**Kick-off: eight-head benchtop dispensing robot**

Contract assemblers of small electronic housings fill them with adhesive by hand, one at a time. They want a three-axis benchtop robot that doses eight at once and that an operator can teach and reload. We expect to sell 100 a year, in the middle of the price range.

**Work**
- Housings are 39 mm wide, 67 mm long and 35 mm high, 32 to a load. A load is changed by hand and must go in one way round only.
- Adhesive comes in 50 ml Luer-lock syringes, 30 mm outside, fed with air at up to 0.7 MPa. All eight dose together, each can be shut off by hand, and none may drip between shots.
- Each needle tip must adjust at least 4 mm up and down.

**Motion**
- Travel is 500 mm across, 500 mm front to back and 100 mm vertically, at 300 mm/s on each axis.
- Payload is 10 kg of work on the fixture and 5 kg on the heads. A hand may press on the fixture's edge with 100 N.
- Position repeats within 0.05 mm over two shifts a day.

**Site**
- The bay is 1,200 mm wide, 1,100 mm deep and 800 mm high, and must hold everything that moves. The customer guards it.
- The machine with its empty fixture weighs 70 kg at most.
- Supplies are single-phase 110 or 230 V, 500 W at most, and shop air at 0.5 to 0.8 MPa. The place is indoors and dry, with some dust.

**Safety and service**
- The emergency stop must always be in reach. It stops all motion, keeps the heads from falling and vents the syringes. Nothing restarts until reset is pressed.
- Exposed metal around the mains parts is earthed to IEC 60204-1.
- The electrics must be reachable from above, with the machine on its bench.

Processes and suppliers are open.

The designer's answer:

**What eight syringes ask of the axes**

Caps for 30 mm syringes come out 57 mm wide. A pitch of 68 mm leaves 11 mm between them, and the eight span 476 mm. The housings stand in four rows of eight at the same pitch, so one pass fills a row.

Air sets the largest force at a head: 0.7 MPa on a 27.5 mm bore is 0.7 × 594 = 416 N. The cap and a yoke under the syringe's flange close this force between them, so the axes never feel it.

**Moving the work, not the bridge**

Either the bridge travels over a fixed fixture, or the fixture travels under a fixed bridge. A travelling bridge saves depth, but at this width it needs a drive on each side, or it racks. The moving table needs one drive. It costs depth: a 460 mm sub-plate plus 500 mm of travel sweeps 960 mm, which the bay allows.

**Heads that pass ahead of the uprights**

The 536 mm crossbar sweeps 1,036 mm. Uprights outside that sweep would need a beam a third longer, with about 2.4 times the sag. I put the bar ahead of the uprights instead, so the beam is only 770 mm long.

Carriage, slide and load come to about 16 kg, or 157 N. On the beam's two 5 mm skins alone (I = 1.84 × 10⁶ mm⁴), FL³/48EI gives 0.012 mm of sag. The price is overhang: slide and load, about 98 N, hang up to 175 mm ahead of the X guides. That is at most 17 N·m, or 400 N on each rail at 43 mm spacing.

**One belt kit for X and Y**

A 10 mm lead screw would turn at 1,800 rpm for 300 mm/s, where a stepper has lost much of its torque. A 20-tooth, 3 mm pitch pulley moves 60 mm a turn and needs 300 rpm. Both axes share pulley, idler, clamp, sensor and size 15 guides.

- **Y:** table, fixture and 10 kg of work are about 21 kg. At 3 m/s² that takes 63 N, about 80 N with friction. The 2.0 N·m motor holds 2.0 / 0.00955 = 209 N and should give about 135 N at speed.
- **X:** 16 × 3 = 48 N, about 65 N with friction, against an estimated 84 N from 1.2 N·m.

The belt is tensioned to 140 N a run, so 280 N pulls on the motor's shaft. A bearing beyond the pulley shares it. A stud and nut draw the idler back, and two screws then clamp its slotted foot.

**A vertical slide that must not fall**

The slide with its load weighs about 98 N. On the same belt pulley it would take 98 × 0.00955 = 0.94 N·m just to stand still, most of a 1.2 N·m motor. A 12 mm ball screw of 10 mm lead needs 0.17 N·m. It can still run back, so the motor has a power-off brake.

Moving up at 1.5 m/s² takes about 135 N with friction, against an estimated 180 N at 1,800 rpm. This is why the Z motor is a 4.2 A, 1.2 mH type. An angular contact pair at the top takes the thrust, and the lower bearing floats. The motor stands behind the screw on a closed 1:1 belt, which keeps the unit low.

**Levelling the needles**

Each syringe sits in an L-shaped holder with a split clamp, on a small bought dovetail stage. A screw feeds the stage 5 mm each way. Shimming holders would be cheaper but slow at every needle change. Dowels on both faces of the stage keep the pitch.

The crossbar is one 8 mm plate with its stem, so no joint between them can shift the row. It twists a little: three loaded heads beyond the stem on each side move the end needles back by about 0.1 mm.

**A load that goes in one way round**

The tray is routed phenolic, with a pocket and a stop for each housing. A round and a diamond pin place it. They stand 38 mm off centre, so a reversed tray will not drop. Their tips catch the tray, and ten acetal blocks around its edge guide it down. The pins taper above a 2.5 mm land, so the tray may tilt as it is lifted.

**Long profiles, small milled parts**

The long pieces need constant sections with screw ports, slots and hollows. Milling these from solid at 100 machines a year would waste most of the metal, so they are 6063 extrusions. The two side rails share one die, turned end for end, and so do the uprights. Rail seats are milled after sawing, because an extruded face is not straight enough for guides.

Saddles, bearing plates and holders are milled 6061. Decks are folded 5052, the floor is galvanised sheet, and most small covers are laser-cut stainless steel. None of these needs a tool of its own.

**Air, leads and the stop**

As all heads dose together, four valves feed two syringes each. Each valve vents through a small ejector that draws the adhesive back, and a coupling in each tube shuts off its head and vents the syringe. Eight 4 mm tubes, seven round one, make a bundle 13.3 mm across. It shares a 15 × 20 mm drag chain with the three Z leads.

The stop button has two contacts. One cuts the current to brake and valves at once, so the brake grips. The other drops the drives' supply 0.2 s later, and X and Y need only 300 / 3,000 = 0.1 s to ramp down. The button stands 324 mm right of centre. The fixture reaches 286 mm, so it never covers the mushroom. It does pass over the three small buttons.

The guard shuts all four in, so a station with a second stop and three more buttons comes in the box, on a 3 m lead, to be fixed outside the guard. Both contacts of its stop are in series with those of the first. The lead plugs into a seven-pin socket at the rear of the right deck, clear of the fixture, and with the plug out the drives stay dead.

**Building and service**

1. Join rails, cross members and front and rear members.
2. Build the Y axis, then fit the floor with its electrics.
3. Put up the left upright, beam and right upright. Dowels set X square to Y.
4. Build the X axis, then the Z unit.
5. Fit chain, valves and tubes, then lay the decks.
6. Fit pendant, heads and fixture, and level the tips.

The decks hook under screw heads at the front and are screwed at the rear, so they lift off above the electrics.

**Check against the brief**

The model below still lacks six things: a stem cut to suit the chosen needles, a new place for the motion card and interface board, the stop station, a brake on the Z screw, longer tubes above the heads, and an X cover that is stiffer or further from the saddle. All must be in it before release.

- **Travel:** missed in part. 500 × 500 × 100 mm is clear of the machine's own parts. At the very bottom capped syringes pass the empty tray by 5.5 mm with the stages at mid-height, and by 0.5 mm with the stages 5 mm down. On a crossbar stem 5 mm longer, stages 4 mm down would leave only 100.5 − 4 = 96.5 mm. But needles that reach below the caps take up this room and then cost travel. Once they are chosen, the stem must be shorter by that reach, and the way of the tubes above the heads has to be worked out again. Over a loaded tray, capped syringes have 78.5 mm from the top position to the housings.
- **Speed and payload:** to be tested. On estimated motor torque the tightest margin is 1.3, on X and Z.
- **100 N on the fixture's edge:** to be tested. With the press at a corner, the worst guide block takes 306 / 4 + 100 × 286 / 144 + 100 × 230 / 160 = 419 N, which is light against a static rating of about 5,600 N. But the fixture overhangs the table plate by 211 mm each side, and its droop must be worked out before release.
- **Repeatability:** to be tested. Beam twist has still to be worked out, and the motor's window weakens the right end. There are no encoders, so a lost step shows only at the next homing.
- **Two shifts, with some dust:** to be tested. The guides have wipers but no bellows.
- **Load of 32, one way round:** met for housings true to size, with 4 × 8 pockets; a reversed tray's holes miss the pins by 76 mm. The pockets give 0.1 mm of play, so the buyer must still state the housings' tolerance.
- **Tip adjustment:** met, 5 mm each way against 4.
- **Teaching:** not shown. The pendant hangs inside the guard, and its safe use with the guard open must be settled with the customer.
- **Shut-off for each head:** met. Behind a plain coupling, a syringe shut off during a shot would stay under pressure, even after a stop, so the couplings are a kind that vents the syringe when shut. Whether it then drips is to be tested. The couplings are drawn 26 mm long; the room for the chosen make among the hanging tubes is to be checked.
- **No drips:** to be tested.
- **Bay:** met, 1,036 of 1,200 mm wide, 960 of 1,100 mm deep and about 720 of 800 mm high.
- **Mass:** met at about 63 of 70 kg by adding the pieces, though over my own 55 kg budget.
- **Power:** met. The 24 V side draws at most 11.5 × 24 = 276 W. Even at 80% efficiency the supply takes 345 W of the 500, from 110 or 230 V.
- **Air supply:** met. The regulator and valves are rated 0.8 MPa. From 0.5 MPa the syringes get no more than that.
- **Stop in reach:** open until the station is added, which must be fixed outside the guard where the operator stands. The machine's own mushroom would not do alone: the guard around the bay shuts it in, and the fixture passes 18 mm to its side, seen from above. The model has the station's socket and inner lead, not the station itself. The stop's timing, the lock against restarting and the earth bonding are to be tested. The brake holds the heads through the Z belt, so a broken belt would drop them; a brake on the screw itself has to be worked out.
- **Electrics from above:** missed in part. With fixture and decks off, supply, drivers and fan lie open, but most of the motion card and half of the interface board sit under the Y axis and are reached from the side. The right deck also needs the pendant's hanger removed. Card and board must move out from under the Y axis; their place on the floor and their leads have to be worked out.
- **Cost:** not costed, and must be, at 100 a year, before release. Eleven extrusion dies are the main risk.

Two more weak spots remain. The tubes keep only about 11 mm of slack at the lowest point, by estimate. A push of about 10 N at mid-length bends the long X cover against the carriage. The tubes must be longer below the wrap, and the cover stiffer or further than 1 mm from the saddle.

design.py (build123d, millimetres) builds the pieces and their assembly, and ends with product, the parts list, where each made piece names the folder of its shop programs. Its other words: bodies: what moves as one, the first standing still; joins: how the copies of a body hold; joints: a tree, each at 0 in the pose drawn; loops: pins that close a linkage; couples: gears, screws, belts and cables; cables: drawn only; order: each copy with the way it comes from, and how far; show: about six seconds of the product at work; limp: a chain's hinge; carries: the load of its use; yearly: how many are made in a year; spec: the ratings, loads, sizes and flows of such a product; drives: what moves each axis; tools: tool points with their payload; unit: two parts of one bought reducer or screw. Part 1 of 5:

FILE: design.py
"""Eight-head benchtop dispensing robot: Y table under a fixed bridge, X carriage, Z slide."""

import math
from contextlib import contextmanager

from build123d import *


UP, DOWN, LEFT, RIGHT, FRONT, REAR = (0, 0, 1), (0, 0, -1), (-1, 0, 0), (1, 0, 0), (0, -1, 0), (0, 1, 0)
BOTH = (-1, 1)
CUT = Mode.SUBTRACT

# Screws: ISO 261 pitch, ISO 273 clearance, ISO 4762, 7380 and 10642 heads (across, high, key)
PITCH = {3: 0.5, 4: 0.7, 5: 0.8, 6: 1.0, 8: 1.25}
CLEAR = {3: 3.4, 4: 4.5, 5: 5.5, 6: 6.6, 8: 9}
SINK = {3: 6, 4: 8, 5: 9.5, 6: 11}
SOCKET_HEAD = {3: (5.5, 3, 2.5), 4: (7, 4, 3), 5: (8.5, 5, 4), 6: (10, 6, 5)}
BUTTON_HEAD = {3: (5.7, 1.65, 2), 4: (7.6, 2.2, 2.5)}
FLAT_HEAD = {3: (6.72, 1.86, 2)}
LEAD_IN = 0.5
DOWEL_SEAT, PIN_SEAT, PIN_D, PIN_L = 4.98, 2.98, 3, 10  # holes that grip a 5 and a 3 m6 dowel; the mating part is reamed H7
DOWEL_FLOAT = 1  # between frame parts the second dowel of a pair stands in an H7 slot, so much longer than wide
PIN_DEPTH, BAR_SLOT_DEPTH = PIN_L / 2 + 2, 5
DIE_R = 0.5  # on the long edges of the X and Z covers, which a hand meets
# Screws on the drives, the guides and whatever moves are set with medium thread-locker.

# Base; heights count from its underside
BASE_W, BASE_L, BASE_H, FOOT_H = 770, 850, 105, 20
HALF = BASE_W / 2
SIDE_W, SIDE_WALL, SIDE_FACE, SLOT_HEIGHTS, TOP_SLOT = 25, 2.5, 3, (16, 92), 14
SLOT_OPEN, SLOT_LIP, SLOT_W, SLOT_DEPTH = 5.5, 2, 11, 7  # for 20-series slot nuts
SHELF_Z, SHELF_T, SHELF_W, SHELF_BOLT_X = 51, 6, 20, 350
CROSS_W, CROSS_H, CROSS_L, CROSS_YS = 30, 29, 719, (15, 285, 575, 835)
CROSS_SIDE, CROSS_FLOOR, CROSS_ROOF = 3, 4, 5  # walls
CROSS_TOP = SHELF_Z + CROSS_H
TIE_XS, TIE_Z = (-300, -110, 110, 300), 65  # screws into the front and rear members
NOSE = [(0, 0), (0, BASE_H), (-21, BASE_H), (-57, 69), (-57, 33), (-42, 33), (-42, 0)]
NOSE_PORTS = [(-19, 99), (-14.5, 75), (-14.5, 37), (-52, 67), (-52, 38), (-37, 5)]
SLOPE_WAY, SLOPE_MID, SLOPE_WALL = (0, -math.sqrt(0.5), math.sqrt(0.5)), (-39, 87), 4
BUTTON_XS, STOP_X, NOSE_WIRE_Z = (-77, 0, 77), 324, 24
BUTTON_HOLE, STOP_HOLE, STOP_KEY_W, STOP_KEY_R = 19.25, 22.5, 3.2, 11.5  # IEC 60947-5-1 hole with its keyway
WINDOW_W, WINDOW_ZS, WINDOW_DEPTH = 36, (42, 94), 19  # behind each switch, for its body, nut and terminals
REAR_W, REAR_PORTS = 15, [(7.5, z) for z in (10, 35, 74, 95)]
CAP_T = 1.5
SHEET_T, SHEET_R, DECK_T = 1, 1, 1.5
DECK_H, DECK_RETURN, DECK_GAP = BASE_H - CROSS_TOP, 16, 0.5
DECK_INNER, DECK_OUTER = (58, 164.75), (165.25, 359.5)
# Each deck hooks under screw heads at the front and is screwed through the rear member, so that it lifts off for service
DECK_TAB_W, DECK_TAB_H, DECK_RELIEF, DECK_SCREW_XS, DECK_SCREW_Z = 60, 17, (2, 5), (-18, 18), 95
DECK_HOOK_XS = [s * x for s in BOTH for x in (DECK_INNER[1] - DECK_RETURN / 2, DECK_OUTER[0] + DECK_RETURN / 2, DECK_OUTER[1] - DECK_RETURN / 2)]
DECK_HOOK_PLAY = 1  # lets the coated deck in nose down
DECK_HOOK_Z = CROSS_TOP + DECK_T + SOCKET_HEAD[4][0] / 2 + DECK_HOOK_PLAY
DECK_PORTS = [(335, y) for y in (763, 790, 817)]
FLOOR_LIP, FLOOR_LIP_X, FLOOR_EDGE_X = 12, 338, 351
FLOOR_SCREWS = [(s * FLOOR_EDGE_X, y) for s in BOTH for y in (130, 330, 520, 720)]
FEET, FOOT_NOTCH = [(s * FLOOR_EDGE_X, y) for s in BOTH for y in (70, 780)], 34
POST_X = 135
POSTS = [(s * POST_X, y) for s in BOTH for y in CROSS_YS[1:3]]
PANEL_Z, SWITCH_Y, DSUB_Y, FUSE_Y, INLET_Y = 68, 60, 120, 160, 200  # right side
SWITCH_HOLE, SWITCH_FLATS, FUSE_HOLE, FUSE_FLATS = 20, 18.5, 13, 12  # two flats keep each from turning
DSUB_SHELL, DSUB_CUTOUT, JACK_POST_H = (19.3, 10.7, 2.6), (20.4, 11.6, 3.2), 5  # IEC 60807-3 size E
DSUB_PITCH, INLET_PITCH = 25, 40  # D-sub 9 and IEC 60320 C14 flanges
RISER_Y, RISER_Z, RISER_D, AIR_HOLE = 675, 66, 26, (589, 31)  # ways through the left side rail
WIRE_HOLE = 10  # takes a grommet

# Electrics on the floor
SUPPLY_AT, SUPPLY_SIZE = (225, 420), (115, 215, 30)
SUPPLY_SCREWS, SUPPLY_THREAD = [(a * 25, b * 75) for a in BOTH for b in BOTH], 3  # no screw may go deeper
DRIVER_ATS, DRIVER_SIZE = {"z": (-230, 370), "x": (-230, 500), "y": (-230, 740)}, (75, 118, 34)
DRIVER_SCREWS, DRIVER_FOOT = [(0, b * 56) for b in BOTH], 4
CARD_AT, CARD_SIZE = (0, 170), (160, 100, 22)
CARD_SCREWS, CARD_FOOT = [(a * 70, b * 40) for a in BOTH for b in BOTH], 8
BOARD_AT, BOARD_SIZE, BOARD_LIFT = (55, 430), (190, 130, 1.6), 8
BOARD_SCREWS = [(a * 90, b * 60) for a in (-1, 0, 1) for b in BOTH]
BOARD_PLUGS = {"supply": (87, -40), "y": (15, -57), "x": (33, -57), "z": (51, -57), "signals": (-46, -57),
               "valves": (-59, 57), "brake": (-20, 57), "stop": (22, 57), "card": (50, 57), "fan": (70, 57), "station": (91, 40)}
FAN_AT, FAN_W, FAN_H = (225, 660), 80, 25
FAN_SCREWS = [(a * 35.75, b * 35.75) for a in BOTH for b in BOTH]
VENT_AT, VENT_W, VENT_PITCH, EARTH_AT = (-230, 130), 4, 8, (305, 345)
# Earth points; each has a 12 mm pad masked against the coat, and a toothed washer under its lug
RAIL_EARTHS = {wire: (SHELF_BOLT_X, y) for wire, y in (("mains", 228), ("deck", 243), ("supply", 258), ("cross member", 312), ("floor", EARTH_AT[1]))}
CROSS_EARTH, DECK_EARTH = (300, CROSS_YS[1]), (DECK_OUTER[0] + 9.5, RAIL_EARTHS["deck"][1])
LUG_T, TOOTHED_T, WASHER_T = 0.8, 0.5, 0.8

# Belt axes X and Y share one kit; its x runs along the travel, its z rises from the body's floor
TRAVEL, WEB_T = 500, 5
RIB_H, RIB_TOP, RIB_WALL, RIB_STOCK = 14, 6, 3, 0.3
SHOULDER_W, SHOULDER_H = 1.5, 2  # each rail is pushed against a shoulder that is milled with its seat
RAIL_W, RAIL_H, RAIL_L, RAIL_PITCH, RAIL_SINK = 15, 10, 630, 40, 4.5  # MGN15
BLOCK_L, BLOCK_W, BLOCK_H, BLOCK_SPAN = 42, 32, 16, 40
BLOCK_HOLES = [(a * 10, b * 12.5) for a in BOTH for b in BOTH]
SADDLE_Z = RIB_H + BLOCK_H
BLOCK_THREAD = 4
BUFFER_D, BUFFER_H, STUD_L = 10, 10, 6  # rubber end stops, two at each end of each axis, 2 to 6 beyond the travel
X_BUFFERS, Y_BUFFERS = [(s * 33, 31) for s in BOTH], [(s * 15, 36) for s in BOTH]
MOTOR_S, IDLER_S = 352, -340
MOTOR_W, MOTOR_PILOT, MOTOR_SHAFT, SHAFT_D, SHAFT_FLAT = 57, 38.1, 32, 8, 3.5  # NEMA 23
MOTOR_HOLES = [(a * 23.57, b * 23.57) for a in BOTH for b in BOTH]
MOTOR_SHORT, MOTOR_LONG, BRAKE_L, PILOT_HOLE = 54, 76, 42, 38.25
TEETH, BELT_PITCH, PULLEY_D, PULLEY_H, PULLEY_Z, GRUB_Z = 20, 3, 18.34, 18, 0.5, 6  # HTD 3M
BELT_W, BELT_T, BELT_Z = 15, 1.2, 2
IDLER_BEARING, IDLER_BEARING_ZS = (5, 11, 5, 6.9), (2.5, 13)  # 685: bore, outside, width, inner ring
IDLER_ARM, IDLER_FOOT_H, IDLER_BACK, IDLER_SLOTS = (19.5, 28), 7.5, -22, [(-30, s * 6) for s in BOTH]
IDLER_LUG, JACK_Z, JACK_L, JACK_END = (-41, -36), 24, 25, -30  # a nut on a stud in the axis's end draws the idler back, to 140 N in each run
SHAFT_BEARING, SUPPORT_Z, SUPPORT_T, SUPPORT_W = (8, 16, 5, 10.6), 20, 7, 56  # a 688 beyond the pulley takes 60% of the belt's pull off the motor
SUPPORT_SLEEVE, SHAFT_SPACER = (4.2, 7), (8.1, 10, 3)
CLAMP_L, CLAMP_BACK, CLAMP_PLATE_T, CLAMP_SCREW_Z, CLAMP_SCREW_XS = 37, 0.5, 3, 21.5, (-9, 9)  # the two screws take 0.4 N m
CLAMP_TAPS = [(s * 4, 5.7) for s in BOTH]
FLAG_T, FLAG_L, FLAG_REACH = 1, 30, 43
FLAG_Y = CLAMP_BACK - FLAG_T / 2  # midway between the runs: their teeth pass the sensor by 1.5
SENSOR_S, SENSOR_SCREWS, SENSOR_FOOT, SENSOR_LEAD = -TRAVEL / 2 - FLAG_REACH + 4, (-9, -16), 4, -1

# Y module
Y_W, Y_WALL, Y_WALL_H, Y_TOP, Y_GAUGE, Y_MID, Y_NOW = 115, 3, 34, 52, 36, 401, -130
Y_BOLT_T = 49
Y_END_T, Y_END_H, Y_END_BOLT_T = 12, 43, 34
Y_PLATE_SCREWS, Y_COVER_PORTS = [(s * 43, 29.5) for s in BOTH], [(s * 53.5, 48.5) for s in BOTH]
Y_SADDLE_L, Y_SADDLE_TOP, Y_RISER, Y_RISER_TOP = 140, 43, (59.5, 73.5), 56
Y_SADDLE_STEP = Y_WALL_H + 1.5
TABLE_SIZE, TABLE_GRID = (150, 200, 10), 25
TABLE_SCREWS = [(a * sum(Y_RISER) / 2, b * 55) for a in BOTH for b in BOTH]

# Fixture
SUB_SIZE, SUB_NOTCH = (572, 460, 10), (40, 178)
SUB_SCREWS = [(a * 2 * TABLE_GRID, b * 3 * TABLE_GRID) for a in BOTH for b in BOTH]
TRAY_SIZE, HEADS, HEAD_PITCH, ROWS, ROW_PITCH = (546, 434, 20), 8, 68, 4, 105
COLUMNS = [(k - (HEADS - 1) / 2) * HEAD_PITCH for k in range(HEADS)]
POCKETS = [(x, (k - (ROWS - 1) / 2) * ROW_PITCH) for k in range(ROWS) for x in COLUMNS]
WORK_SIZE, WORK_PLAY, EMPTY_HEAD, CAPPED_WORK = (39, 67, 35), 0.1, 6, (0, 5, 7)
POCKET_SIZE, POCKET_R = (WORK_SIZE[0] + WORK_PLAY, 90, 8), 3
WORK_Y, WORK_HOLE_X = (POCKET_SIZE[1] - WORK_SIZE[1] - WORK_PLAY) / 2, WORK_SIZE[0] / 2 - 5
STOP_SIZE, STOP_SCREWS, STOP_SINK = (38, 22, 8), [(s * 12.5, 0) for s in BOTH], 4
STOP_Y = (POCKET_SIZE[1] - STOP_SIZE[1]) / 2 - WORK_SIZE[1] - WORK_PLAY
TRAY_ROW_HOLES = [(0, k * 36) for k in range(-4, 5)]
TRAY_PIN_HOLES = [(a * 75, b * 35) for a in BOTH for b in BOTH] + [(a * 38, -38) for a in BOTH]
TRAY_PINS, TRAY_PIN_D, TRAY_PIN_H = [(a * 114, -38) for a in BOTH], 6, 11.5  # a round and a diamond pin place the tray; off centre, they take it one way round only
TRAY_PIN_SHANK, TRAY_PIN_L, TRAY_PIN_THREAD = 4, 16, 7  # each is drawn onto its shoulder by a nut under the sub-plate
TRAY_PIN_LAND = 2.5  # above it each pin tapers, so that the tray may tilt as it is lifted
LOCATOR_SIZE, LOCATOR_SCREWS, LOCATOR_SINK, LOCATOR_PLAY = (40, 12, 11), [(s * 13, 0) for s in BOTH], 3.5, 0.15
LOCATOR_XS, LOCATOR_YS, LOCATOR_BEVEL = (-183, 0, 183), (-156, 156), 1

# Bridge
POST_W, POST_D, POST_Y, POST_Z, POST_H = 30, 100, 620, 14, 474
POST_WALL, POST_INNER_WALL, POST_WEB_Y = 3, 5.5, 29
SLEEVE, SLEEVE_HOLE = (4.2, 7, 25), 7.2  # carries each beam screw across the hollow
POST_BOLT_YS, POST_CAP_SCREWS = (18, 82), [(15, POST_WEB_Y), (9, 72)]
POST_DOWEL_YS, POST_DOWEL_L = (12, 88), 30  # through each side rail into its upright: they set X square to Y
POST_REAR_HOLE = (16.5, 262, 19)
BEAM_Y, BEAM_Z, BEAM_H, BEAM_FRONT, BEAM_BACK, X_GAUGE, X_NOW = 659, 440, 96, 28, -61, 21.5, -38
BEAM_SKIN, BEAM_WALL = 5, 3
BEAM_PORTS = [(43, h) for h in (21, -8, -22, -51)] + [(-43, h) for h in (21, -51)]
BEAM_DOWELS, BEAM_DOWEL_DEPTH = [(43, 1), (-43, -8)], 11
MOTOR_WINDOW, MOTOR_LID_X = (315, 31), 303
MOTOR_LID_SCREWS = [(x, s * 35) for x in (309, 378) for s in BOTH]
X_COVER_L, X_COVER_H, X_COVER_EDGE, X_COVER_CROWN, X_COVER_SEAT = 832, 77, 4.5, 9.5, 7
X_COVER_SCREWS = [(a * 409, b * 19) for a in BOTH for b in BOTH]
X_SADDLE_L, X_SADDLE_T, X_TONGUE, X_TONGUE_TOP = 122, 8, (39.5, 49.5), 53
X_TONGUE_TAPS = [(a * x, b * sum(X_TONGUE) / 2) for a in BOTH for x in (22, 50.5) for b in BOTH]
STRAP_Z, STRAP_H, STRAP_T, STRAP_TAB, STRAP_SCREW = 348, 28, 2, 22, 12
VALVE_XS, SUCK_VALVE_X, VALVE_SIZE = [-335 + 157 * k for k in range(4)], 55, (28, 22, 26)
VALVE_ROW = sorted([*VALVE_XS, SUCK_VALVE_X])
VALVE_SCREWS = [(s * 9, s * 8) for s in BOTH]
GROMMET_HOLE = 15
GROMMET_AT, BEAM_TIE_AT, TIE_RING_Z, TIE_TAB = (-300, 695.5), (-374, 711), 17, -13
REGULATOR_AT, REG_BRACKET_W, REG_BRACKET_T, REG_SCREW_YS = (-420, 552, 103.5), 62, 2.5, (-24, 24)
REG_BRACKET_R = 2

# Drag chain, 15 x 20 inside
LINK_PITCH, LINK_H, LINK_W, LINKS, LYING_LINKS, CHAIN_Y, CHAIN_START = 25, 18, 28, 32, 11, 703, -246
CHAIN_BEND_LINKS, CHAIN_MOST_BEND, CHAIN_END_X = 7.5, 30, 42
CHAIN_END_SCREWS = [(x, -5) for x in (13, 22)]

# Z module; its origin is on the screw, under the top plate
Z_AT, Z_W, Z_L, Z_FLOOR, Z_WALL_Y, Z_RIB_Y, Z_GAUGE = (X_NOW, 580, 637), 128, 287, 21, -21, -4, 38
Z_UP, Z_DOWN, Z_NOW, Z_RAIL_L = 25, 75, -102, 250
Z_RAIL_MID = Z_NOW + (Z_UP - Z_DOWN) / 2
Z_PORTS = [(s * x, y) for s in BOTH for x, y in ((Z_GAUGE, 12), (59, 0))]
Z_DOWELS, HOUSING_DOWELS = [(s * 59, 18) for s in BOTH], [(s * 17, 0) for s in BOTH]  # put both screw bearings in line
Z_PLATE_W, Z_PLATE_T, Z_PLATE_FRONT, Z_PLATE_REAR = 130, 12, -36, 106
Z_COVER_W, Z_COVER_FLAT, Z_COVER_BACK, Z_COVER_T, Z_COVER_EDGE, Z_COVER_XS = 102, 72, -33, 5.5, 2, (-24, 24)
Z_CAP_H, Z_CAP_BEVEL, Z_CAP_SCREWS = 14, 3, [(s * 22, 0) for s in BOTH]
Z_MOTOR_Y, Z_MOTOR_SLIDE, SCREW_D, SCREW_LEAD = 75, (-9, 1.5), 12, 10  # slid in, the motor lets the belt over the flanges
THRUST_BEARING, FOOT_BEARING = (10, 26, 8, 15), (8, 22, 7, 12.5)  # 7000 and 608
JOURNAL_GRIP, IDLER_GRIP = 0.006, 0.01  # k5 journal, N7 seat
HOUSING_GAP, FOOT_FLOAT = 0.3, 1  # the thrust pair stands proud, so that it is clamped; the foot bearing floats
Z_BUFFERS, Z_SADDLE_NOTCH = [(s * Z_GAUGE, -26) for s in BOTH], (108, 4)  # the upper pair meets the floor of the notch, with 6 to give
HOUSING_SIZE, HOUSING_SCREWS = (42, 34, 21), [(a * 16, b * 12) for a in BOTH for b in BOTH]
NUT_D, NUT_FLANGE, NUT_BLOCK, NUT_BLOCK_BACK, NUT_DROP = 24, 10, (42, 40), 15.5, 10
NUT_SCREWS = [(a * 16 * math.cos(math.radians(30)), b * 8) for a in BOTH for b in BOTH]
NUT_BLOCK_TAPS, NUT_FLAG_Z = [(s * 15, z) for s in BOTH for z in (-1, 13)], -3
Z_SADDLE_L, Z_SADDLE_FRONT, Z_BAR, Z_BAR_FRONT = 138, -32, (54, 66), -46
Z_SADDLE_BACK, Z_SADDLE_STEP = Z_RIB_Y - BLOCK_H, Z_WALL_Y - 1.5
Z_BAR_SCREWS = [(a * sum(Z_BAR) / 2, z) for a in BOTH for z in (-60, -34, 34, 60)]
Z_BAR_DOWELS = [(a * sum(Z_BAR) / 2, 0) for a in BOTH]
HOOD_H, HOOD_POSTS = 36, [(26, 22), (-42, 62)]
SHELF_PLATE = [(31, 86), (62, 86), (62, 107), (41, 107), (41, 138), (12, 138), (12, 107), (31, 107)]
SHELF_PLATE_T, SHELF_SCREWS = 4, [(39, 96), (54, 96)]
CROSSBAR_T, CROSSBAR_L, CROSSBAR_Z, CROSSBAR_STEM = 8, 536, (-158, -114), 136

# Heads; the origin is on the barrel's axis, on top of the holder's foot
HEAD_Y, HEAD_Z, HOLDER_Y, HOLDER_T, HOLDER_W = 464, 302, 33, 6, 26  # capped, the heads clear the empty tray at the bottom with their stages 5 down
STAGE_W, STAGE_Z, STAGE_BASE_Z, STAGE_SPLIT = 40, 85, 92, 52
STAGE_BACK = Z_AT[1] + Z_BAR_FRONT - CROSSBAR_T - HEAD_Y
STAGE_HOLES = [(a * 16, b * 16) for a in BOTH for b in BOTH]
STAGE_TAPS, STAGE_DOWELS = [(0, b * 12) for b in BOTH], [(a * 16, 0) for a in BOTH]  # dowels on both faces keep each needle on its pitch
SLIDER_DOWELS, STAGE_PIN_DEPTH = [(a * 7, -a * 15) for a in BOTH], 5
FOOT_T, FOOT_R, HOLDER_SCREW_XS = 8, 12, (-8, 8)
CLAMP_Z, CLAMP_T, CLAMP_W, CLAMP_NOSE, CLAMP_SLIT, PINCH_Y, PINCH_SEAT = 80, 9, 37, -23.5, 1.6, -19.3, 5
BARREL_D, BARREL_BORE, BARREL_TOP, BARREL_FLANGE, LUER_D = 30, 27.5, 117.5, 2.5, 10.5
LUER_SEAT = LUER_D + 0.1
CAP_W, CAP_D, CAP_PLATE_T, CAP_SCREWS = 57, 36, 5, [(-24, 4), (24, -4)]
PLUG_COLLAR_D, PLUG_NECK_D, PLUG_NECK_H = 33, 8, CAP_PLATE_T + 0.1  # the fitting seals on the neck, above the plate
PLUG_D, PLUG_L, PLUG_COLLAR, SEAL_Z, SEAL_CORD, SEAL_BORE, SEAL_GROOVE_W = 27.3, 19, 2.5, -14, 2, 24.3, 2.65
WRAP_START, WRAP_END = (-36, CHAIN_Y + 3.3, 664), (3, 514, 609)
COUPLING_L = 26  # each hangs in its tube: upper end, and its lean from plumb toward +x and +y
COUPLINGS = [((-251, 456, 515), -32, 0), ((-205, 454, 513), -5, 0), ((-165, 457, 509), 17, 0), ((-122, 446, 500), 29, -24),
             ((35, 440, 483), -71, 3), ((11, 420, 498), 38, -8), ((66, 416, 475), 47, 2), ((190, 448, 506), 0, -4)]
# Each tube bows out between wrap and coupling, so that it is still slack with Z on its lower buffers and the stage at its lowest
TUBE_FAN = [(-121, 435, 579), (-119, 436, 564), (-98, 443, 562), (-105, 474, 527), (73, 498, 512), (-22, 428, 560), (51, 506, 514), (97, 423, 553)]

# Pendant; the origin is the middle of its top edge
PENDANT_AT, PENDANT_TURN, PENDANT_LEAN, PENDANT_T = (382, 584, 319), -39, 7, 28
PENDANT_EDGE = [(0, 0), (52, -4), (51, -78), (38, -104), (40, -180)]
LOOP_W, LOOP_H, LOOP_BAR, PENDANT_LEAD = 58, 21, 6, (50, -8, -162)
HANGER_T, HANGER_R, HANGER_PLAY, HANGER_LIP, HANGER_CUP_W, HANGER_Z, HANGER_Y = 4, 5, 0.8, 18, 60, (253, 301), 640
CHEEK_ZS, CHEEK_REACH, HANGER_NECK_W = (-168, -116), -2, 40  # two cheeks keep the pendant from sliding or tipping sideways


def carry(spots, source, target=Location()):
    """Spots of one frame, as another frame sees them."""
    move = target.inverse() * source
    return [tuple(round(v, 9) for v in (move * Pos(spot)).position) for spot in spots]


def at_z(spots, z, about=(0, 0)):
    return [(about[0] + x, about[1] + y, z) for x, y in spots]


def at_y(spots, y, about=(0, 0)):
    return [(about[0] + x, y, about[1] + z) for x, z in spots]


def at_x(spots, x):
    return [(x, y, z) for y, z in spots]


def rail_holes(length):
    count = length // RAIL_PITCH + 1
    return [(k - (count - 1) / 2) * RAIL_PITCH for k in range(count)]


def block_screws(gauge):
    return [(a * BLOCK_SPAN + x, b * gauge + y) for a in BOTH for b in BOTH for x, y in BLOCK_HOLES]


# Frames of the sub-assemblies
BASE = Pos(0, 0, FOOT_H)
SIDES = {s: BASE * Pos(s * HALF, 0, 0) for s in BOTH}
STOP_SEAT = Location(Plane((STOP_X, *SLOPE_MID), x_dir=RIGHT, z_dir=SLOPE_WAY))
UPRIGHTS = {s: Pos(s * HALF, POST_Y, POST_Z) for s in BOTH}
Y_AXIS = BASE * Pos(0, Y_MID, CROSS_TOP + WEB_T) * Rot(0, 0, 90)
Y_CAR = Y_AXIS * Pos(Y_NOW, 0, 0)
Y_ENDS = [Y_AXIS * Pos(-Y_MID, 0, 0), Y_AXIS * Pos(BASE_L - Y_MID, 0, 0) * Rot(0, 0, 180)]
TABLE = Y_CAR * Pos(0, 0, Y_RISER_TOP) * Rot(0, 0, -90)
SUB = TABLE * Pos(0, 0, TABLE_SIZE[2])
TRAY = SUB * Pos(0, 0, SUB_SIZE[2])
LOCATORS = [Pos(x, s * (TRAY_SIZE[1] / 2 + LOCATOR_SIZE[1] / 2 + LOCATOR_PLAY)) for s in BOTH for x in LOCATOR_XS]
LOCATORS += [Pos(s * (TRAY_SIZE[0] / 2 + LOCATOR_SIZE[1] / 2 + LOCATOR_PLAY), y) * Rot(0, 0, 90) for s in BOTH for y in LOCATOR_YS]
X_AXIS = Pos(0, BEAM_Y, BEAM_Z) * Rot(90, 0, 0)
X_CAR = X_AXIS * Pos(X_NOW, 0, 0)
X_COVER = Pos(0, POST_Y, BEAM_Z) * Rot(90, 0, 0)
BEAM_TOP = BEAM_Z + BEAM_H / 2
STRAP = Pos(0, POST_Y + POST_D, STRAP_Z)
Z_AXIS = Pos(Z_AT)
Z_GUIDE = Z_AXIS * Location(Plane((0, Z_RIB_Y + RIB_H, Z_RAIL_MID), x_dir=UP, z_dir=FRONT))
Z_CAR = Z_AXIS * Pos(0, 0, Z_NOW)
Z_BOTTOM = Z_AXIS * Pos(0, 0, -Z_L - Z_PLATE_T)
NUT_CAR = Z_CAR * Pos(0, 0, -NUT_DROP)
Z_FLAG = NUT_CAR * Location(Plane((NUT_BLOCK[0] / 2, Z_FLOOR, NUT_FLAG_Z), x_dir=DOWN, z_dir=FRONT))
Z_SENSOR = Pos(0, 0, Z_UP) * Z_FLAG * Pos(SENSOR_S + TRAVEL / 2, FLAG_T / 2, 0)
CROSSBAR = Z_CAR * Pos(0, Z_BAR_FRONT, 0)
HEAD_ATS = [Pos(X_NOW + x, HEAD_Y, HEAD_Z) for x in COLUMNS]
CHAIN_ANCHOR = Pos(CHAIN_START, CHAIN_Y, BEAM_TOP + LINK_H / 2)
CHAIN_HEAD = Z_AXIS * Pos(CHAIN_END_X, CHAIN_Y - Z_AT[1], LINK_H / 2)
CHAIN_END_HOLES = [(-x, y, -LINK_H / 2) for x, y in CHAIN_END_SCREWS]
PENDANT = Pos(PENDANT_AT) * Rot(0, 0, PENDANT_TURN) * Rot(0, PENDANT_LEAN, 0)
HANGER = Pos(*PENDANT_AT[:2], 0) * Rot(0, 0, PENDANT_TURN)
HANGER_SCREWS = [(HALF + POST_W, HANGER_Y, sum(HANGER_Z) / 2 + s * 15) for s in BOTH]


# Features


def facing(spots, way):
    return [Location(Plane(spot, z_dir=way)) for spot in spots]


def block(x, y, z, mode=Mode.ADD):
    with Locations((sum(x) / 2, sum(y) / 2, sum(z) / 2)):
        Box(abs(x[1] - x[0]), abs(y[1] - y[0]), abs(z[1] - z[0]), mode=mode)


def patch(u, v, mode=Mode.ADD, r=0):
    with Locations((sum(u) / 2, sum(v) / 2)):
        if r:
            RectangleRounded(abs(u[1] - u[0]), abs(v[1] - v[0]), r, mode=mode)
        else:
            Rectangle(abs(u[1] - u[0]), abs(v[1] - v[0]), mode=mode)


def discs(spots, d, mode=Mode.ADD):
    with Locations(*spots):
        Circle(d / 2, mode=mode)


def shape(corners, mode=Mode.ADD):
    turn = sum(a[0] * b[1] - a[1] * b[0] for a, b in zip(corners, corners[1:] + corners[:1]))
    Polygon(*corners[::1 if turn > 0 else -1], align=None, mode=mode)


def across(width):
    return (-width / 2, width / 2)


def rod(spots, way, d, length):
    with Locations(*facing(spots, way)):
        Cylinder(d / 2, length, align=(Align.CENTER, Align.CENTER, Align.MIN))


def bore(spots, way, d, depth):
    """Holes into a face that looks along way."""
    with Locations(*facing(spots, way)):
        Cylinder(d / 2, depth, align=(Align.CENTER, Align.CENTER, Align.MAX), mode=CUT)


def funnel(spots, way, d, mouth):
    with Locations(*facing(spots, way)):
        Cone(d / 2, mouth / 2, (mouth - d) / 2, align=(Align.CENTER, Align.CENTER, Align.MAX), mode=CUT)


def seat(spots, way, d, depth):
    bore(spots, way, d, depth)
    funnel(spots, way, d, d + 2 * LEAD_IN)


def dowel_hole(spots, way, d, depth):
    """Reamed blind, with the drill's point in its floor."""
    seat(spots, way, d, depth)
    with Locations(*facing([Vector(spot) - Vector(way) * depth for spot in spots], way)):
        Cone(0.2, d / 2 - 0.1, d / 4, align=(Align.CENTER, Align.CENTER, Align.MAX), mode=CUT)


def dowel_slot(pair, way, d):
    """The mouth of the slot for a pair's second dowel; it points at the first."""
    with BuildSketch(Plane(pair[1], x_dir=Vector(pair[1]) - Vector(pair[0]), z_dir=way)) as mouth:
        SlotCenterToCenter(DOWEL_FLOAT, d)
    return mouth.sketch


def slot_seat(pair, way, d, depth):
    extrude(dowel_slot(pair, way, d), -depth, mode=CUT)
    extrude(dowel_slot(pair, way, d + 2 * LEAD_IN), -LEAD_IN, taper=45, mode=CUT)


def hole_and_slot(pair, way, d, depth):
    seat(pair[:1], way, d, depth)
    slot_seat(pair, way, d, depth)


def tap(spots, way, m, depth):
    bore(spots, way, m, depth)


def blind_tap(spots, way, m, depth):
    bore(spots, way, m - PITCH[m], depth + 3 * PITCH[m])
    bore(spots, way, m, depth)


def counterbore(spots, way, m, depth, sink, d=None):
    bore(spots, way, CLEAR[m], depth)
    bore(spots, way, d or SINK[m], sink)


def countersink(spots, way, m, depth):
    bore(spots, way, CLEAR[m], depth)
    funnel(spots, way, CLEAR[m], FLAT_HEAD[m][0])


def hexagon(plane, flats, length, mode=Mode.ADD):
    with BuildSketch(plane) as section:
        RegularPolygon(flats / 2, 6, major_radius=False)
    extrude(section.sketch, length, mode=mode)


def folded(plane, corners, thickness, radius):
    """The section of a bent strip, along the corners of its middle line."""
    with BuildSketch(plane) as section:
        with BuildLine():
            FilletPolyline(*corners, radius=radius + thickness / 2)
        trace(line_width=thickness)
    return section.sketch


def turned(corners):
    """A body of revolution about z through corners (radius, z)."""
    with BuildSketch(Plane.XZ) as section:
        shape(corners)
    revolve(section.sketch, Axis.Z)


def corners_near(sketch, spots):
    return [v for v in sketch.vertices() if any(math.hypot(v.X - x, v.Y - y) < 0.01 for x, y in spots)]


# Base


def side_rail_section(inward):
    with BuildSketch() as section:
        def span(a, b):
            return (inward * a, inward * b)
        patch(span(0, SIDE_W), (0, BASE_H), r=1)
        patch(span(SIDE_FACE, SIDE_W - SIDE_WALL), (SIDE_WALL, BASE_H - SLOT_DEPTH - SIDE_WALL), CUT, r=1)
        for z in SLOT_HEIGHTS:
            patch(span(0, SLOT_DEPTH + SIDE_WALL), (z - SLOT_W / 2 - SIDE_WALL, z + SLOT_W / 2 + SIDE_WALL))
            patch(span(0, SLOT_LIP), (z - SLOT_OPEN / 2, z + SLOT_OPEN / 2), CUT)
            patch(span(SLOT_LIP, SLOT_DEPTH), (z - SLOT_W / 2, z + SLOT_W / 2), CUT)
        patch(span(TOP_SLOT - SLOT_OPEN / 2, TOP_SLOT + SLOT_OPEN / 2), (BASE_H - SLOT_LIP, BASE_H), CUT)
        patch(span(TOP_SLOT - SLOT_W / 2, TOP_SLOT + SLOT_W / 2), (BASE_H - SLOT_DEPTH, BASE_H - SLOT_LIP), CUT)
        patch(span(SIDE_W - 1, SIDE_W + SHELF_W), (SHELF_Z - SHELF_T, SHELF_Z))  # carries the cross members
        patch(span(SIDE_W - 1, SIDE_W + SHELF_W), (SHEET_T, SHEET_T + SHELF_T))  # carries floor and feet
    return section.sketch


def side_rail(side):
    def own(spots, z):
        return at_z([(x, y) for x, y in spots if x * side > 0], z, (-side * HALF, 0))
    with BuildPart() as rail:
        extrude(Plane.XZ * side_rail_section(-side), BASE_L, dir=REAR)
        tap(own([(side * SHELF_BOLT_X, y) for y in CROSS_YS], SHELF_Z), UP, 6, SHELF_T)
        tap(own(FLOOR_SCREWS, SHEET_T), DOWN, 4, SHELF_T)
        tap(own(FEET, SHEET_T), DOWN, 6, SHELF_T)
        bore([(0, POST_Y + y, RISER_Z) for y in POST_DOWEL_YS], (side, 0, 0), DOWEL_SEAT, SIDE_W)
    return rail.part


def make_left_rail():
    with BuildPart() as rail:
        add(side_rail(-1))
        bore([(0, RISER_Y, RISER_Z)], LEFT, RISER_D, SIDE_W)
        bore(at_x([AIR_HOLE], 0), LEFT, WIRE_HOLE, SIDE_W)
    return rail.part


def panel_cutouts():
    with BuildSketch(Plane.YZ) as cutouts:
        with Locations((INLET_Y, PANEL_Z)):
            RectangleRounded(29, 22, 4.5)  # IEC 60320 C14 inlet
        with Locations((DSUB_Y, PANEL_Z)):
            RectangleRounded(*DSUB_CUTOUT)  # D-sub 9
    return cutouts.sketch


def double_d(d, flats):
    with BuildSketch() as hole:
        Circle(d / 2)
        Rectangle(flats, 2 * d, mode=Mode.INTERSECT)
        fillet(hole.vertices(), 2)
    return hole.sketch


def keyed_cutouts():
    return Plane.YZ * (Pos(SWITCH_Y, PANEL_Z) * double_d(SWITCH_HOLE, SWITCH_FLATS) + Pos(FUSE_Y, PANEL_Z) * double_d(FUSE_HOLE, FUSE_FLATS))


def make_right_rail():
    with BuildPart() as rail:
        add(side_rail(1))
        extrude(panel_cutouts(), -SIDE_W, mode=CUT)
        extrude(keyed_cutouts(), SIDE_FACE, dir=LEFT, mode=CUT)
        bore([(-SIDE_W, SWITCH_Y, PANEL_Z)], LEFT, GROMMET_HOLE, SIDE_WALL)
        bore([(-SIDE_W, FUSE_Y, PANEL_Z)], LEFT, FUSE_HOLE, SIDE_WALL)
        tap(at_z(RAIL_EARTHS.values(), SHELF_Z, (-HALF, 0)), UP, 4, SHELF_T)
        tap([(0, y + s * pitch / 2, PANEL_Z) for y, pitch in ((INLET_Y, INLET_PITCH), (DSUB_Y, DSUB_PITCH)) for s in BOTH], RIGHT, 3, SIDE_FACE)
    return rail.part


def cross_member_section():
    with BuildSketch() as section:
        patch(across(CROSS_W), (0, CROSS_H), r=1)
        patch(across(CROSS_W - 2 * CROSS_SIDE), (CROSS_FLOOR, CROSS_H - CROSS_ROOF), CUT, r=1)
    return section.sketch


def deck_screws(y):
    return [(s * sum(edges) / 2 + x, y, DECK_SCREW_Z) for s in BOTH for edges in (DECK_INNER, DECK_OUTER) for x in DECK_SCREW_XS]


def make_cross_member():
    with BuildPart() as member:
        extrude(Plane.YZ * cross_member_section(), CROSS_L / 2, both=True)
        counterbore([(s * SHELF_BOLT_X, 0, CROSS_H) for s in BOTH], UP, 6, CROSS_H, CROSS_ROOF)  # the heads pass the near wall and bear on the far one
        tap([(x, 0, CROSS_H) for x in (-Y_BOLT_T, Y_BOLT_T, CROSS_EARTH[0])], UP, 4, CROSS_ROOF)
        tap([(s * POST_X, 0, 0) for s in BOTH], DOWN, 4, CROSS_FLOOR)
        counterbore([(x, CROSS_W / 2, TIE_Z - SHELF_Z) for x in TIE_XS], REAR, 5, CROSS_W, CROSS_SIDE)
    return member.part


def front_member_section():
    slope = SLOPE_MID[1] - SLOPE_MID[0] - SLOPE_WALL * math.sqrt(2)  # z - y of the slope's inner face
    with BuildSketch() as section:
        shape(NOSE)
        fillet(section.vertices(), 1)
        shape([(-3, 2.5), (-3, 102.5), (102.5 - slope, 102.5), (-54.5, slope - 54.5), (-54.5, 35.5), (-39.5, 35.5), (-39.5, 2.5)], CUT)
        patch((-6, -2), (TIE_Z - 7, NOSE_PORTS[1][1] + 1.5))
        for y, z in NOSE_PORTS[1:3]:
            patch((y, -2), (z - 1.5, z + 1.5))
        discs(NOSE_PORTS, 7.4)
    return section.sketch


def slope_spots(xs):
    return [(x, *SLOPE_MID) for x in xs]


def stop_keyway():
    return carry([(0, STOP_KEY_R, 0)], STOP_SEAT)


def switch_windows():
    with BuildSketch(Plane.XZ) as windows:
        for x in (*BUTTON_XS, STOP_X):
            patch((x - WINDOW_W / 2, x + WINDOW_W / 2), WINDOW_ZS, r=5.5)
    return windows.sketch


def make_front_member():
    with BuildPart() as member:
        extrude(Plane.YZ * front_member_section(), HALF, both=True)
        for side in BOTH:
            blind_tap(at_x(NOSE_PORTS, side * HALF), (side, 0, 0), 3, 8)
        bore(slope_spots(BUTTON_XS), SLOPE_WAY, BUTTON_HOLE, SLOPE_WALL + 1)
        bore(slope_spots([STOP_X]), SLOPE_WAY, STOP_HOLE, SLOPE_WALL + 1)
        bore(stop_keyway(), SLOPE_WAY, STOP_KEY_W, SLOPE_WALL + 1)
        extrude(switch_windows(), WINDOW_DEPTH, dir=FRONT, mode=CUT)
        tap([(x, 0, DECK_HOOK_Z) for x in DECK_HOOK_XS], REAR, 4, 3)
        tap([(x, 0, TIE_Z) for x in TIE_XS], REAR, 5, 6)
        bore([(x, 0, NOSE_WIRE_Z) for x in (*BUTTON_XS, STOP_X)], REAR, WIRE_HOLE, 3)
    return member.part


def rear_member_section():
    with BuildSketch() as section:
        patch((0, REAR_W), (0, BASE_H), r=1)
        patch((2.5, REAR_W - 2.5), (2.5, BASE_H - 2.5), CUT)
        patch((1, 5.5), (TIE_Z - 7, REAR_PORTS[2][1]))
        for y, z in REAR_PORTS:
            patch((1, REAR_W - 1), (z - 3, z + 3))
    return section.sketch


def make_rear_member():
    with BuildPart() as member:
        extrude(Plane.YZ * rear_member_section(), HALF, both=True)
        for side in BOTH:
            blind_tap(at_x(REAR_PORTS, side * HALF), (side, 0, 0), 3, 8)
        tap([(x, 0, TIE_Z) for x in TIE_XS], FRONT, 5, 5.5)
        bore(deck_screws(0), FRONT, CLEAR[4], REAR_W)
    return member.part


def make_front_cap():
    with BuildPart() as cap:
        with BuildSketch() as outline:
            shape(NOSE)
            fillet(outline.vertices(), 1)
            discs(NOSE_PORTS, CLEAR[3], CUT)
        extrude(amount=CAP_T)
    return cap.part


def make_rear_cap():
    with BuildPart() as cap:
        with BuildSketch():
            patch((0, REAR_W), (0, BASE_H), r=1)
            discs(REAR_PORTS, CLEAR[3], CUT)
        extrude(amount=CAP_T)
    return cap.part


CLINCH_HOLE = 5.4  # for M4 clinch nuts


def deck_panel(edges):
    out, mid = (edges[1] - edges[0]) / 2, DECK_T / 2
    half = [(out - DECK_RETURN, mid), (out - mid, mid), (out - mid, DECK_H - mid)]
    tab = [(BASE_L - 2 * DECK_RELIEF[1], DECK_H - mid), (BASE_L - mid, DECK_H - mid), (BASE_L - mid, DECK_H - DECK_TAB_H)]
    with BuildPart() as panel:
        extrude(folded(Plane.XZ.offset(-DECK_GAP), half + [(-x, z) for x, z in half[::-1]], DECK_T, DECK_T), BASE_L - 2 * DECK_GAP, dir=REAR)
        block(across(DECK_TAB_W + 2 * DECK_RELIEF[0]), (BASE_L - DECK_RELIEF[1], BASE_L), (0, DECK_H), CUT)
        extrude(folded(Plane.YZ, tab, DECK_T, DECK_T), DECK_TAB_W / 2, both=True)
        bore([(x, BASE_L, DECK_SCREW_Z - CROSS_TOP) for x in DECK_SCREW_XS], REAR, CLINCH_HOLE, DECK_T)
    return panel.part


def make_inner_deck():
    return deck_panel(DECK_INNER)


def make_left_deck():
    return deck_panel(DECK_OUTER)


def make_right_deck():
    with BuildPart() as panel:
        add(deck_panel(DECK_OUTER))
        bore(at_z(DECK_PORTS, DECK_H, (-sum(DECK_OUTER) / 2, 0)), UP, 12.3, DECK_T)
        bore(at_z([DECK_EARTH], 0, (-sum(DECK_OUTER) / 2, 0)), DOWN, CLINCH_HOLE, DECK_T)
    return panel.part


def driver_screws(z):
    return [spot for at in DRIVER_ATS.values() for spot in at_z(DRIVER_SCREWS, z, at)]


def floor_nuts():
    return at_z(CARD_SCREWS, 0, CARD_AT) + at_z(FAN_SCREWS, 0, FAN_AT) + driver_screws(0)


def make_floor():
    mid, start, end = SHEET_T / 2, DECK_GAP + SHEET_T / 2, BASE_L - DECK_GAP - SHEET_T / 2
    with BuildPart() as floor:
        extrude(folded(Plane.YZ, [(start, FLOOR_LIP), (start, mid), (end, mid), (end, FLOOR_LIP)], SHEET_T, SHEET_R), FLOOR_LIP_X, both=True)
        block(across(CROSS_L), (4, BASE_L - 4), (0, SHEET_T))
        bore(at_z(FLOOR_SCREWS + POSTS, 0) + at_z(SUPPLY_SCREWS, 0, SUPPLY_AT), DOWN, CLEAR[4], SHEET_T)
        bore(floor_nuts(), DOWN, CLINCH_HOLE, SHEET_T)
        bore(at_z(BOARD_SCREWS, 0, BOARD_AT), DOWN, 4.2, SHEET_T)
        bore(at_z([EARTH_AT], 0), DOWN, 4, SHEET_T)
        with BuildSketch():
            with Locations(FAN_AT, VENT_AT):
                with GridLocations(0, VENT_PITCH, 1, 8):
                    SlotOverall(60, VENT_W)
            with Locations(*FEET):  # the floor comes off past the feet
                RectangleRounded(FOOT_NOTCH, FOOT_NOTCH, 5)
        extrude(amount=SHEET_T, mode=CUT)
    return floor.part


# Parts of both belt axes


def rib(gauge):
    """A hollow rail seat with its shoulder, in a section across the axis."""
    out = math.copysign(1, gauge)
    edge = gauge + out * RAIL_W / 2
    patch((gauge - RAIL_W / 2, gauge + RAIL_W / 2), (0, RIB_H))
    patch((edge, edge + out * SHOULDER_W), (RIB_H - SHOULDER_H, RIB_H + SHOULDER_H))
    patch((gauge - RAIL_W / 2 + RIB_WALL, gauge + RAIL_W / 2 - RIB_WALL), (0, RIB_H - RIB_TOP), CUT)


def kit_holes(gauge):
    tap([(x, s * gauge, RIB_H) for s in BOTH for x in rail_holes(RAIL_L)], UP, 3, RIB_TOP)
    tap(at_z(IDLER_SLOTS, 0, (IDLER_S, 0)), UP, 4, WEB_T)
    tap([(SENSOR_S + x, FLAG_Y, 0) for x in SENSOR_SCREWS], UP, 3, WEB_T)
    bore([(SENSOR_S + SENSOR_LEAD, FLAG_Y, 0)], UP, 7, WEB_T)


def idler_slots():
    with BuildSketch() as slots:
        with Locations(*IDLER_SLOTS):
            SlotCenterToCenter(4, CLEAR[4])  # belt tension
    return slots.sketch


def make_idler_bracket():
    with BuildPart() as bracket:
        with BuildSketch(Plane.XZ):
            shape([(IDLER_LUG[0], 0), (-14, 0), (-14, IDLER_ARM[0]), (8, IDLER_ARM[0]), (8, IDLER_ARM[1]), (IDLER_BACK, IDLER_ARM[1]), (IDLER_BACK, IDLER_FOOT_H), (IDLER_LUG[0], IDLER_FOOT_H)])
            patch(IDLER_LUG, (0, IDLER_ARM[1]))
        extrude(amount=12, both=True)
        rod([(0, 0, PULLEY_Z + PULLEY_H)], UP, IDLER_BEARING[3], 2)
        seat([(0, 0, IDLER_ARM[1])], UP, IDLER_BEARING[0], IDLER_ARM[1])
        extrude(idler_slots(), IDLER_FOOT_H, mode=CUT)
        bore([(IDLER_LUG[0], 0, JACK_Z)], LEFT, CLEAR[4], IDLER_LUG[1] - IDLER_LUG[0])
    return bracket.part


def make_shaft_support():
    with BuildPart() as support:
        with BuildSketch():
            RectangleRounded(SUPPORT_W, SUPPORT_W, 4)
        extrude(amount=SUPPORT_T)
        seat([(0, 0, SUPPORT_T)], UP, SHAFT_BEARING[1] - IDLER_GRIP, SHAFT_BEARING[2] + LEAD_IN)
        bore([(0, 0, SUPPORT_T)], UP, 14, SUPPORT_T)
        bore(at_z(MOTOR_HOLES, SUPPORT_T), UP, CLEAR[4], SUPPORT_T)  # their play lets the bearing find the shaft
    return support.part


IDLER_PIN_D, IDLER_PIN_L, IDLER_PIN_HEAD, IDLER_PIN_THREAD, IDLER_PIN_RELIEF, IDLER_PIN_NECK = 4.98, 31, 2, 24.5, 1.3, 3.8
IDLER_PIN_SLOT = (1.5, 1)  # a screwdriver holds the pin while its nut is tightened

def make_idler_pin():
    r, head = IDLER_PIN_D / 2, IDLER_BEARING[3] / 2
    with BuildPart() as pin:
        turned([(0, -IDLER_PIN_HEAD), (head, -IDLER_PIN_HEAD), (head, 0), (r, 0), (r, IDLER_PIN_THREAD - IDLER_PIN_RELIEF), (IDLER_PIN_NECK / 2, IDLER_PIN_THREAD - IDLER_PIN_RELIEF),
                (IDLER_PIN_NECK / 2, IDLER_PIN_THREAD), (r, IDLER_PIN_THREAD), (r, IDLER_PIN_L - LEAD_IN), (r - LEAD_IN, IDLER_PIN_L), (0, IDLER_PIN_L)])
        block(across(2 * head), across(IDLER_PIN_SLOT[0]), (-IDLER_PIN_HEAD, IDLER_PIN_SLOT[1] - IDLER_PIN_HEAD), CUT)
    return pin.part


SPACER_L, SPACER_BORE = IDLER_BEARING_ZS[1] - IDLER_BEARING_ZS[0] - IDLER_BEARING[2], 5.1


def make_idler_spacer():
    with BuildPart() as spacer:
        rod([(0, 0, 0)], UP, IDLER_BEARING[3], SPACER_L)
        bore([(0, 0, 0)], DOWN, SPACER_BORE, SPACER_L)
    return spacer.part


GROOVE_W, GROOVE_DEPTH, GROOVE_END, GROOVE_XS = 2, 1.3, BELT_Z + BELT_W + 1, [(k + 0.5) * BELT_PITCH for k in range(-6, 6)]  # HTD 3M teeth, 1.8 x 1.2
GROOVE_R = 0.75


def make_belt_post():
    face = PULLEY_D / 2
    with BuildPart() as post:
        block(across(CLAMP_L), (CLAMP_BACK, face), (BELT_Z, SADDLE_Z))
        block(across(CLAMP_L), (face, face + BELT_T), (SADDLE_Z - 4, SADDLE_Z))  # heel for the clamp plate
        with BuildSketch(Plane.XZ.offset(-face)):
            for x in GROOVE_XS:
                patch((x - GROOVE_W / 2, x + GROOVE_W / 2), (0, GROOVE_END), r=GROOVE_R)  # take six teeth of each end of the belt
        extrude(amount=GROOVE_DEPTH, mode=CUT)
        bore([(x, CLAMP_BACK, CLAMP_SCREW_Z) for x in CLAMP_SCREW_XS], FRONT, CLEAR[3], face)
        blind_tap(at_z(CLAMP_TAPS, SADDLE_Z), UP, 3, 7)
    return post.part


def make_belt_plate():
    with BuildPart() as plate:
        with BuildSketch():
            patch(across(CLAMP_L), (BELT_Z, SADDLE_Z - 0.5), r=1.5)
        extrude(amount=CLAMP_PLATE_T)
        tap([(x, CLAMP_SCREW_Z, 0) for x in CLAMP_SCREW_XS], DOWN, 3, CLAMP_PLATE_T)
    return plate.part


def make_home_flag():
    with BuildPart() as flag:
        with BuildSketch() as outline:
            shape([(-FLAG_REACH, 8), (FLAG_L / 2, 8), (FLAG_L / 2, 26), (-FLAG_L / 2, 26), (-FLAG_L / 2, 15), (-FLAG_REACH, 15)])
            fillet(outline.vertices(), 1)
            discs([(x, CLAMP_SCREW_Z) for x in CLAMP_SCREW_XS], CLEAR[3], CUT)
        extrude(amount=FLAG_T)
    return flag.part


# Y module


def y_body_section():
    with BuildSketch() as section:
        patch(across(Y_W), (-WEB_T, Y_WALL_H), r=1)
        patch(across(Y_W - 2 * Y_WALL), (0, Y_WALL_H), CUT)
        for s in BOTH:
            rib(s * Y_GAUGE)
            patch((s * (Y_W / 2 - 0.7), s * Y_W / 2), (27, 29), CUT)
    return section.sketch


def y_end_bolts(z):
    return [(Y_END_T / 2, s * Y_END_BOLT_T, z) for s in BOTH]


def y_body_bolts():
    return [(y - Y_MID, s * Y_BOLT_T, 0) for y in CROSS_YS for s in BOTH]


def make_y_body():
    with BuildPart() as body:
        extrude(Plane.YZ.offset(-Y_MID) * y_body_section(), BASE_L, dir=RIGHT)
        kit_holes(Y_GAUGE)
        for x in (-Y_MID, BASE_L - Y_MID):  # the shoulders stop short of the end blocks
            block((x - Y_END_T - 1, x + Y_END_T + 1), across(Y_W - 2 * Y_WALL), (RIB_H, RIB_H + SHOULDER_H), CUT)
        bore([(MOTOR_S, 0, 0)], UP, PILOT_HOLE, WEB_T)
        bore(at_z(MOTOR_HOLES, 0, (MOTOR_S, 0)) + y_body_bolts(), UP, CLEAR[4], WEB_T)
        tap([spot for end in Y_ENDS for spot in carry(y_end_bolts(RIB_H), end, Y_AXIS)], UP, 4, RIB_TOP)
    return body.part


def y_cover_section():
    with BuildSketch() as section:
        patch(across(Y_W), (Y_SADDLE_TOP + 1.5, Y_TOP), r=1)
        patch(across(Y_W - 15), (Y_SADDLE_TOP, Y_TOP - 2), CUT, r=1)
    return section.sketch


def make_y_cover():
    with BuildPart() as cover:
        extrude(Plane.YZ * y_cover_section(), BASE_L, dir=RIGHT)
        blind_tap(at_x(Y_COVER_PORTS, 0), LEFT, 3, 8)
        blind_tap(at_x(Y_COVER_PORTS, BASE_L), RIGHT, 3, 8)
    return cover.part


def make_y_end_block():
    with BuildPart() as end:
        block((0, Y_END_T), across(Y_W - 2 * Y_WALL - 1), (RIB_H, Y_END_H))
        counterbore(y_end_bolts(Y_END_H), UP, 4, Y_END_H, 5)
        tap(at_x([*Y_PLATE_SCREWS, *Y_BUFFERS, (0, JACK_Z)], 0), LEFT, 4, Y_END_T)
    return end.part


def make_y_end_plate():
    with BuildPart() as plate:
        with BuildSketch():
            patch(across(Y_W), (DECK_H - WEB_T + DECK_GAP, Y_TOP), r=1)
            discs(Y_PLATE_SCREWS, CLEAR[4], CUT)
            discs(Y_COVER_PORTS, CLEAR[3], CUT)
        extrude(amount=CAP_T)
    return plate.part


def make_y_saddle():
    half = [(53, SADDLE_Z), (53, Y_SADDLE_STEP), (Y_RISER[1], Y_SADDLE_STEP), (Y_RISER[1], Y_RISER_TOP), (Y_RISER[0], Y_RISER_TOP), (Y_RISER[0], Y_SADDLE_TOP)]
    with BuildPart() as saddle:
        with BuildSketch(Plane.YZ):
            shape(half + [(-y, z) for y, z in half[::-1]])
        extrude(amount=Y_SADDLE_L / 2, both=True)
        counterbore(at_z(block_screws(Y_GAUGE) + CLAMP_TAPS, Y_SADDLE_TOP), UP, 3, Y_SADDLE_TOP, 4.5)
        blind_tap(carry(at_z(TABLE_SCREWS, 0), TABLE, Y_CAR), UP, 5, 10)
    return saddle.part


def make_table_plate():
    with BuildPart() as plate:
        with BuildSketch():
            RectangleRounded(*TABLE_SIZE[:2], 4)
        extrude(amount=TABLE_SIZE[2])
        counterbore(at_z(TABLE_SCREWS, TABLE_SIZE[2]), UP, 5, TABLE_SIZE[2], 5.5)
        tap([(a * TABLE_GRID, b * TABLE_GRID, TABLE_SIZE[2]) for a in range(-2, 3) for b in range(-3, 4)], UP, 5, TABLE_SIZE[2])
    return plate.part


# Fixture


def make_sub_plate():
    with BuildPart() as plate:
        with BuildSketch() as outline:
            Rectangle(*SUB_SIZE[:2])
            for s in BOTH:
                patch((s * (SUB_SIZE[0] / 2 - SUB_NOTCH[0]), s * SUB_SIZE[0]), across(SUB_NOTCH[1]), CUT)
            fillet(outline.vertices(), 6)
        extrude(amount=SUB_SIZE[2])
        counterbore(at_z(SUB_SCREWS, SUB_SIZE[2]), UP, 5, SUB_SIZE[2], 5.5)
        bore(at_z(TRAY_PINS, SUB_SIZE[2]), UP, TRAY_PIN_SHANK, SUB_SIZE[2])  # H7
        tap([spot for at in LOCATORS for spot in carry(at_z(LOCATOR_SCREWS, SUB_SIZE[2]), at)], UP, 3, SUB_SIZE[2])
    return plate.part


def pocket_outlines():
    """The pockets, with ears that clear the workpiece's rear corners."""
    x, y = POCKET_SIZE[0] / 2, POCKET_SIZE[1] / 2
    with BuildSketch() as outline:
        RectangleRounded(*POCKET_SIZE[:2], POCKET_R)
        patch((-x - 2, x + 2), (y - 2 * POCKET_R - 0.5, y), r=POCKET_R)
    return Sketch([Pos(*spot, TRAY_SIZE[2]) * outline.face() for spot in POCKETS])


def stop_screws(z):
    return [spot for x, y in POCKETS for spot in at_z(STOP_SCREWS, z, (x, y + STOP_Y))]


def make_tray():
    floor = TRAY_SIZE[2] - POCKET_SIZE[2]
    with BuildPart() as tray:
        with BuildSketch():
            RectangleRounded(*TRAY_SIZE[:2], 4)
        extrude(amount=TRAY_SIZE[2])
        extrude(pocket_outlines(), POCKET_SIZE[2], dir=DOWN, mode=CUT)
        bore(stop_screws(floor), UP, 4 - PITCH[4], floor)
        tap(stop_screws(floor), UP, 4, 9.5)
        bore(at_z(TRAY_ROW_HOLES, TRAY_SIZE[2]), UP, 7, TRAY_SIZE[2])
        bore(at_z(TRAY_PIN_HOLES, TRAY_SIZE[2]), UP, 5.5, TRAY_SIZE[2])
        bore(at_z(TRAY_PINS, floor), UP, TRAY_PIN_D, floor)  # H7
    return tray.part


def make_pocket_stop():
    with BuildPart() as stop:
        with BuildSketch():
            RectangleRounded(*STOP_SIZE[:2], POCKET_R)
        extrude(amount=STOP_SIZE[2])
        counterbore(at_z(STOP_SCREWS, STOP_SIZE[2]), UP, 4, STOP_SIZE[2], STOP_SINK, 8.5)
    return stop.part


def make_locator():
    with BuildPart() as locator:
        with BuildSketch():
            RectangleRounded(*LOCATOR_SIZE[:2], 3)
        extrude(amount=LOCATOR_SIZE[2])
        chamfer(locator.edges().group_by(Axis.Z)[-1], LOCATOR_BEVEL)  # leads the tray in
        counterbore(at_z(LOCATOR_SCREWS, LOCATOR_SIZE[2]), UP, 3, LOCATOR_SIZE[2], LOCATOR_SINK)
    return locator.part


# Bridge


def upright_section(out):
    with BuildSketch() as section:
        def span(a, b):
            return (out * a, out * b)
        patch(span(0, POST_W), (0, POST_D), r=2)
        patch(span(POST_INNER_WALL, POST_W - POST_WALL), (POST_WALL + 1, POST_D - POST_WALL), CUT, r=1)
        patch(span(1, POST_W - 1), (POST_WEB_Y - 1.5, POST_WEB_Y + 1.5))
        discs([(out * x, y) for x, y in POST_CAP_SCREWS], 7.6)
        for y in (POST_WEB_Y + 2, POST_D - POST_WEB_Y - 4):
            patch(span(0, 1.5), (y, y + 2), CUT)
    return section.sketch


def upright_bolts(x):
    return [(x, y, FOOT_H + z - POST_Z) for y in POST_BOLT_YS for z in SLOT_HEIGHTS]


def strap_screw(side, out):
    return [(side * (HALF + POST_W + out), -STRAP_SCREW, 0)]


def upright_dowels(side):
    """The side rail's pair and the beam's."""
    return [(0, y, FOOT_H + RISER_Z - POST_Z) for y in POST_DOWEL_YS], carry(at_x(BEAM_DOWELS, side * HALF), X_AXIS, UPRIGHTS[side])
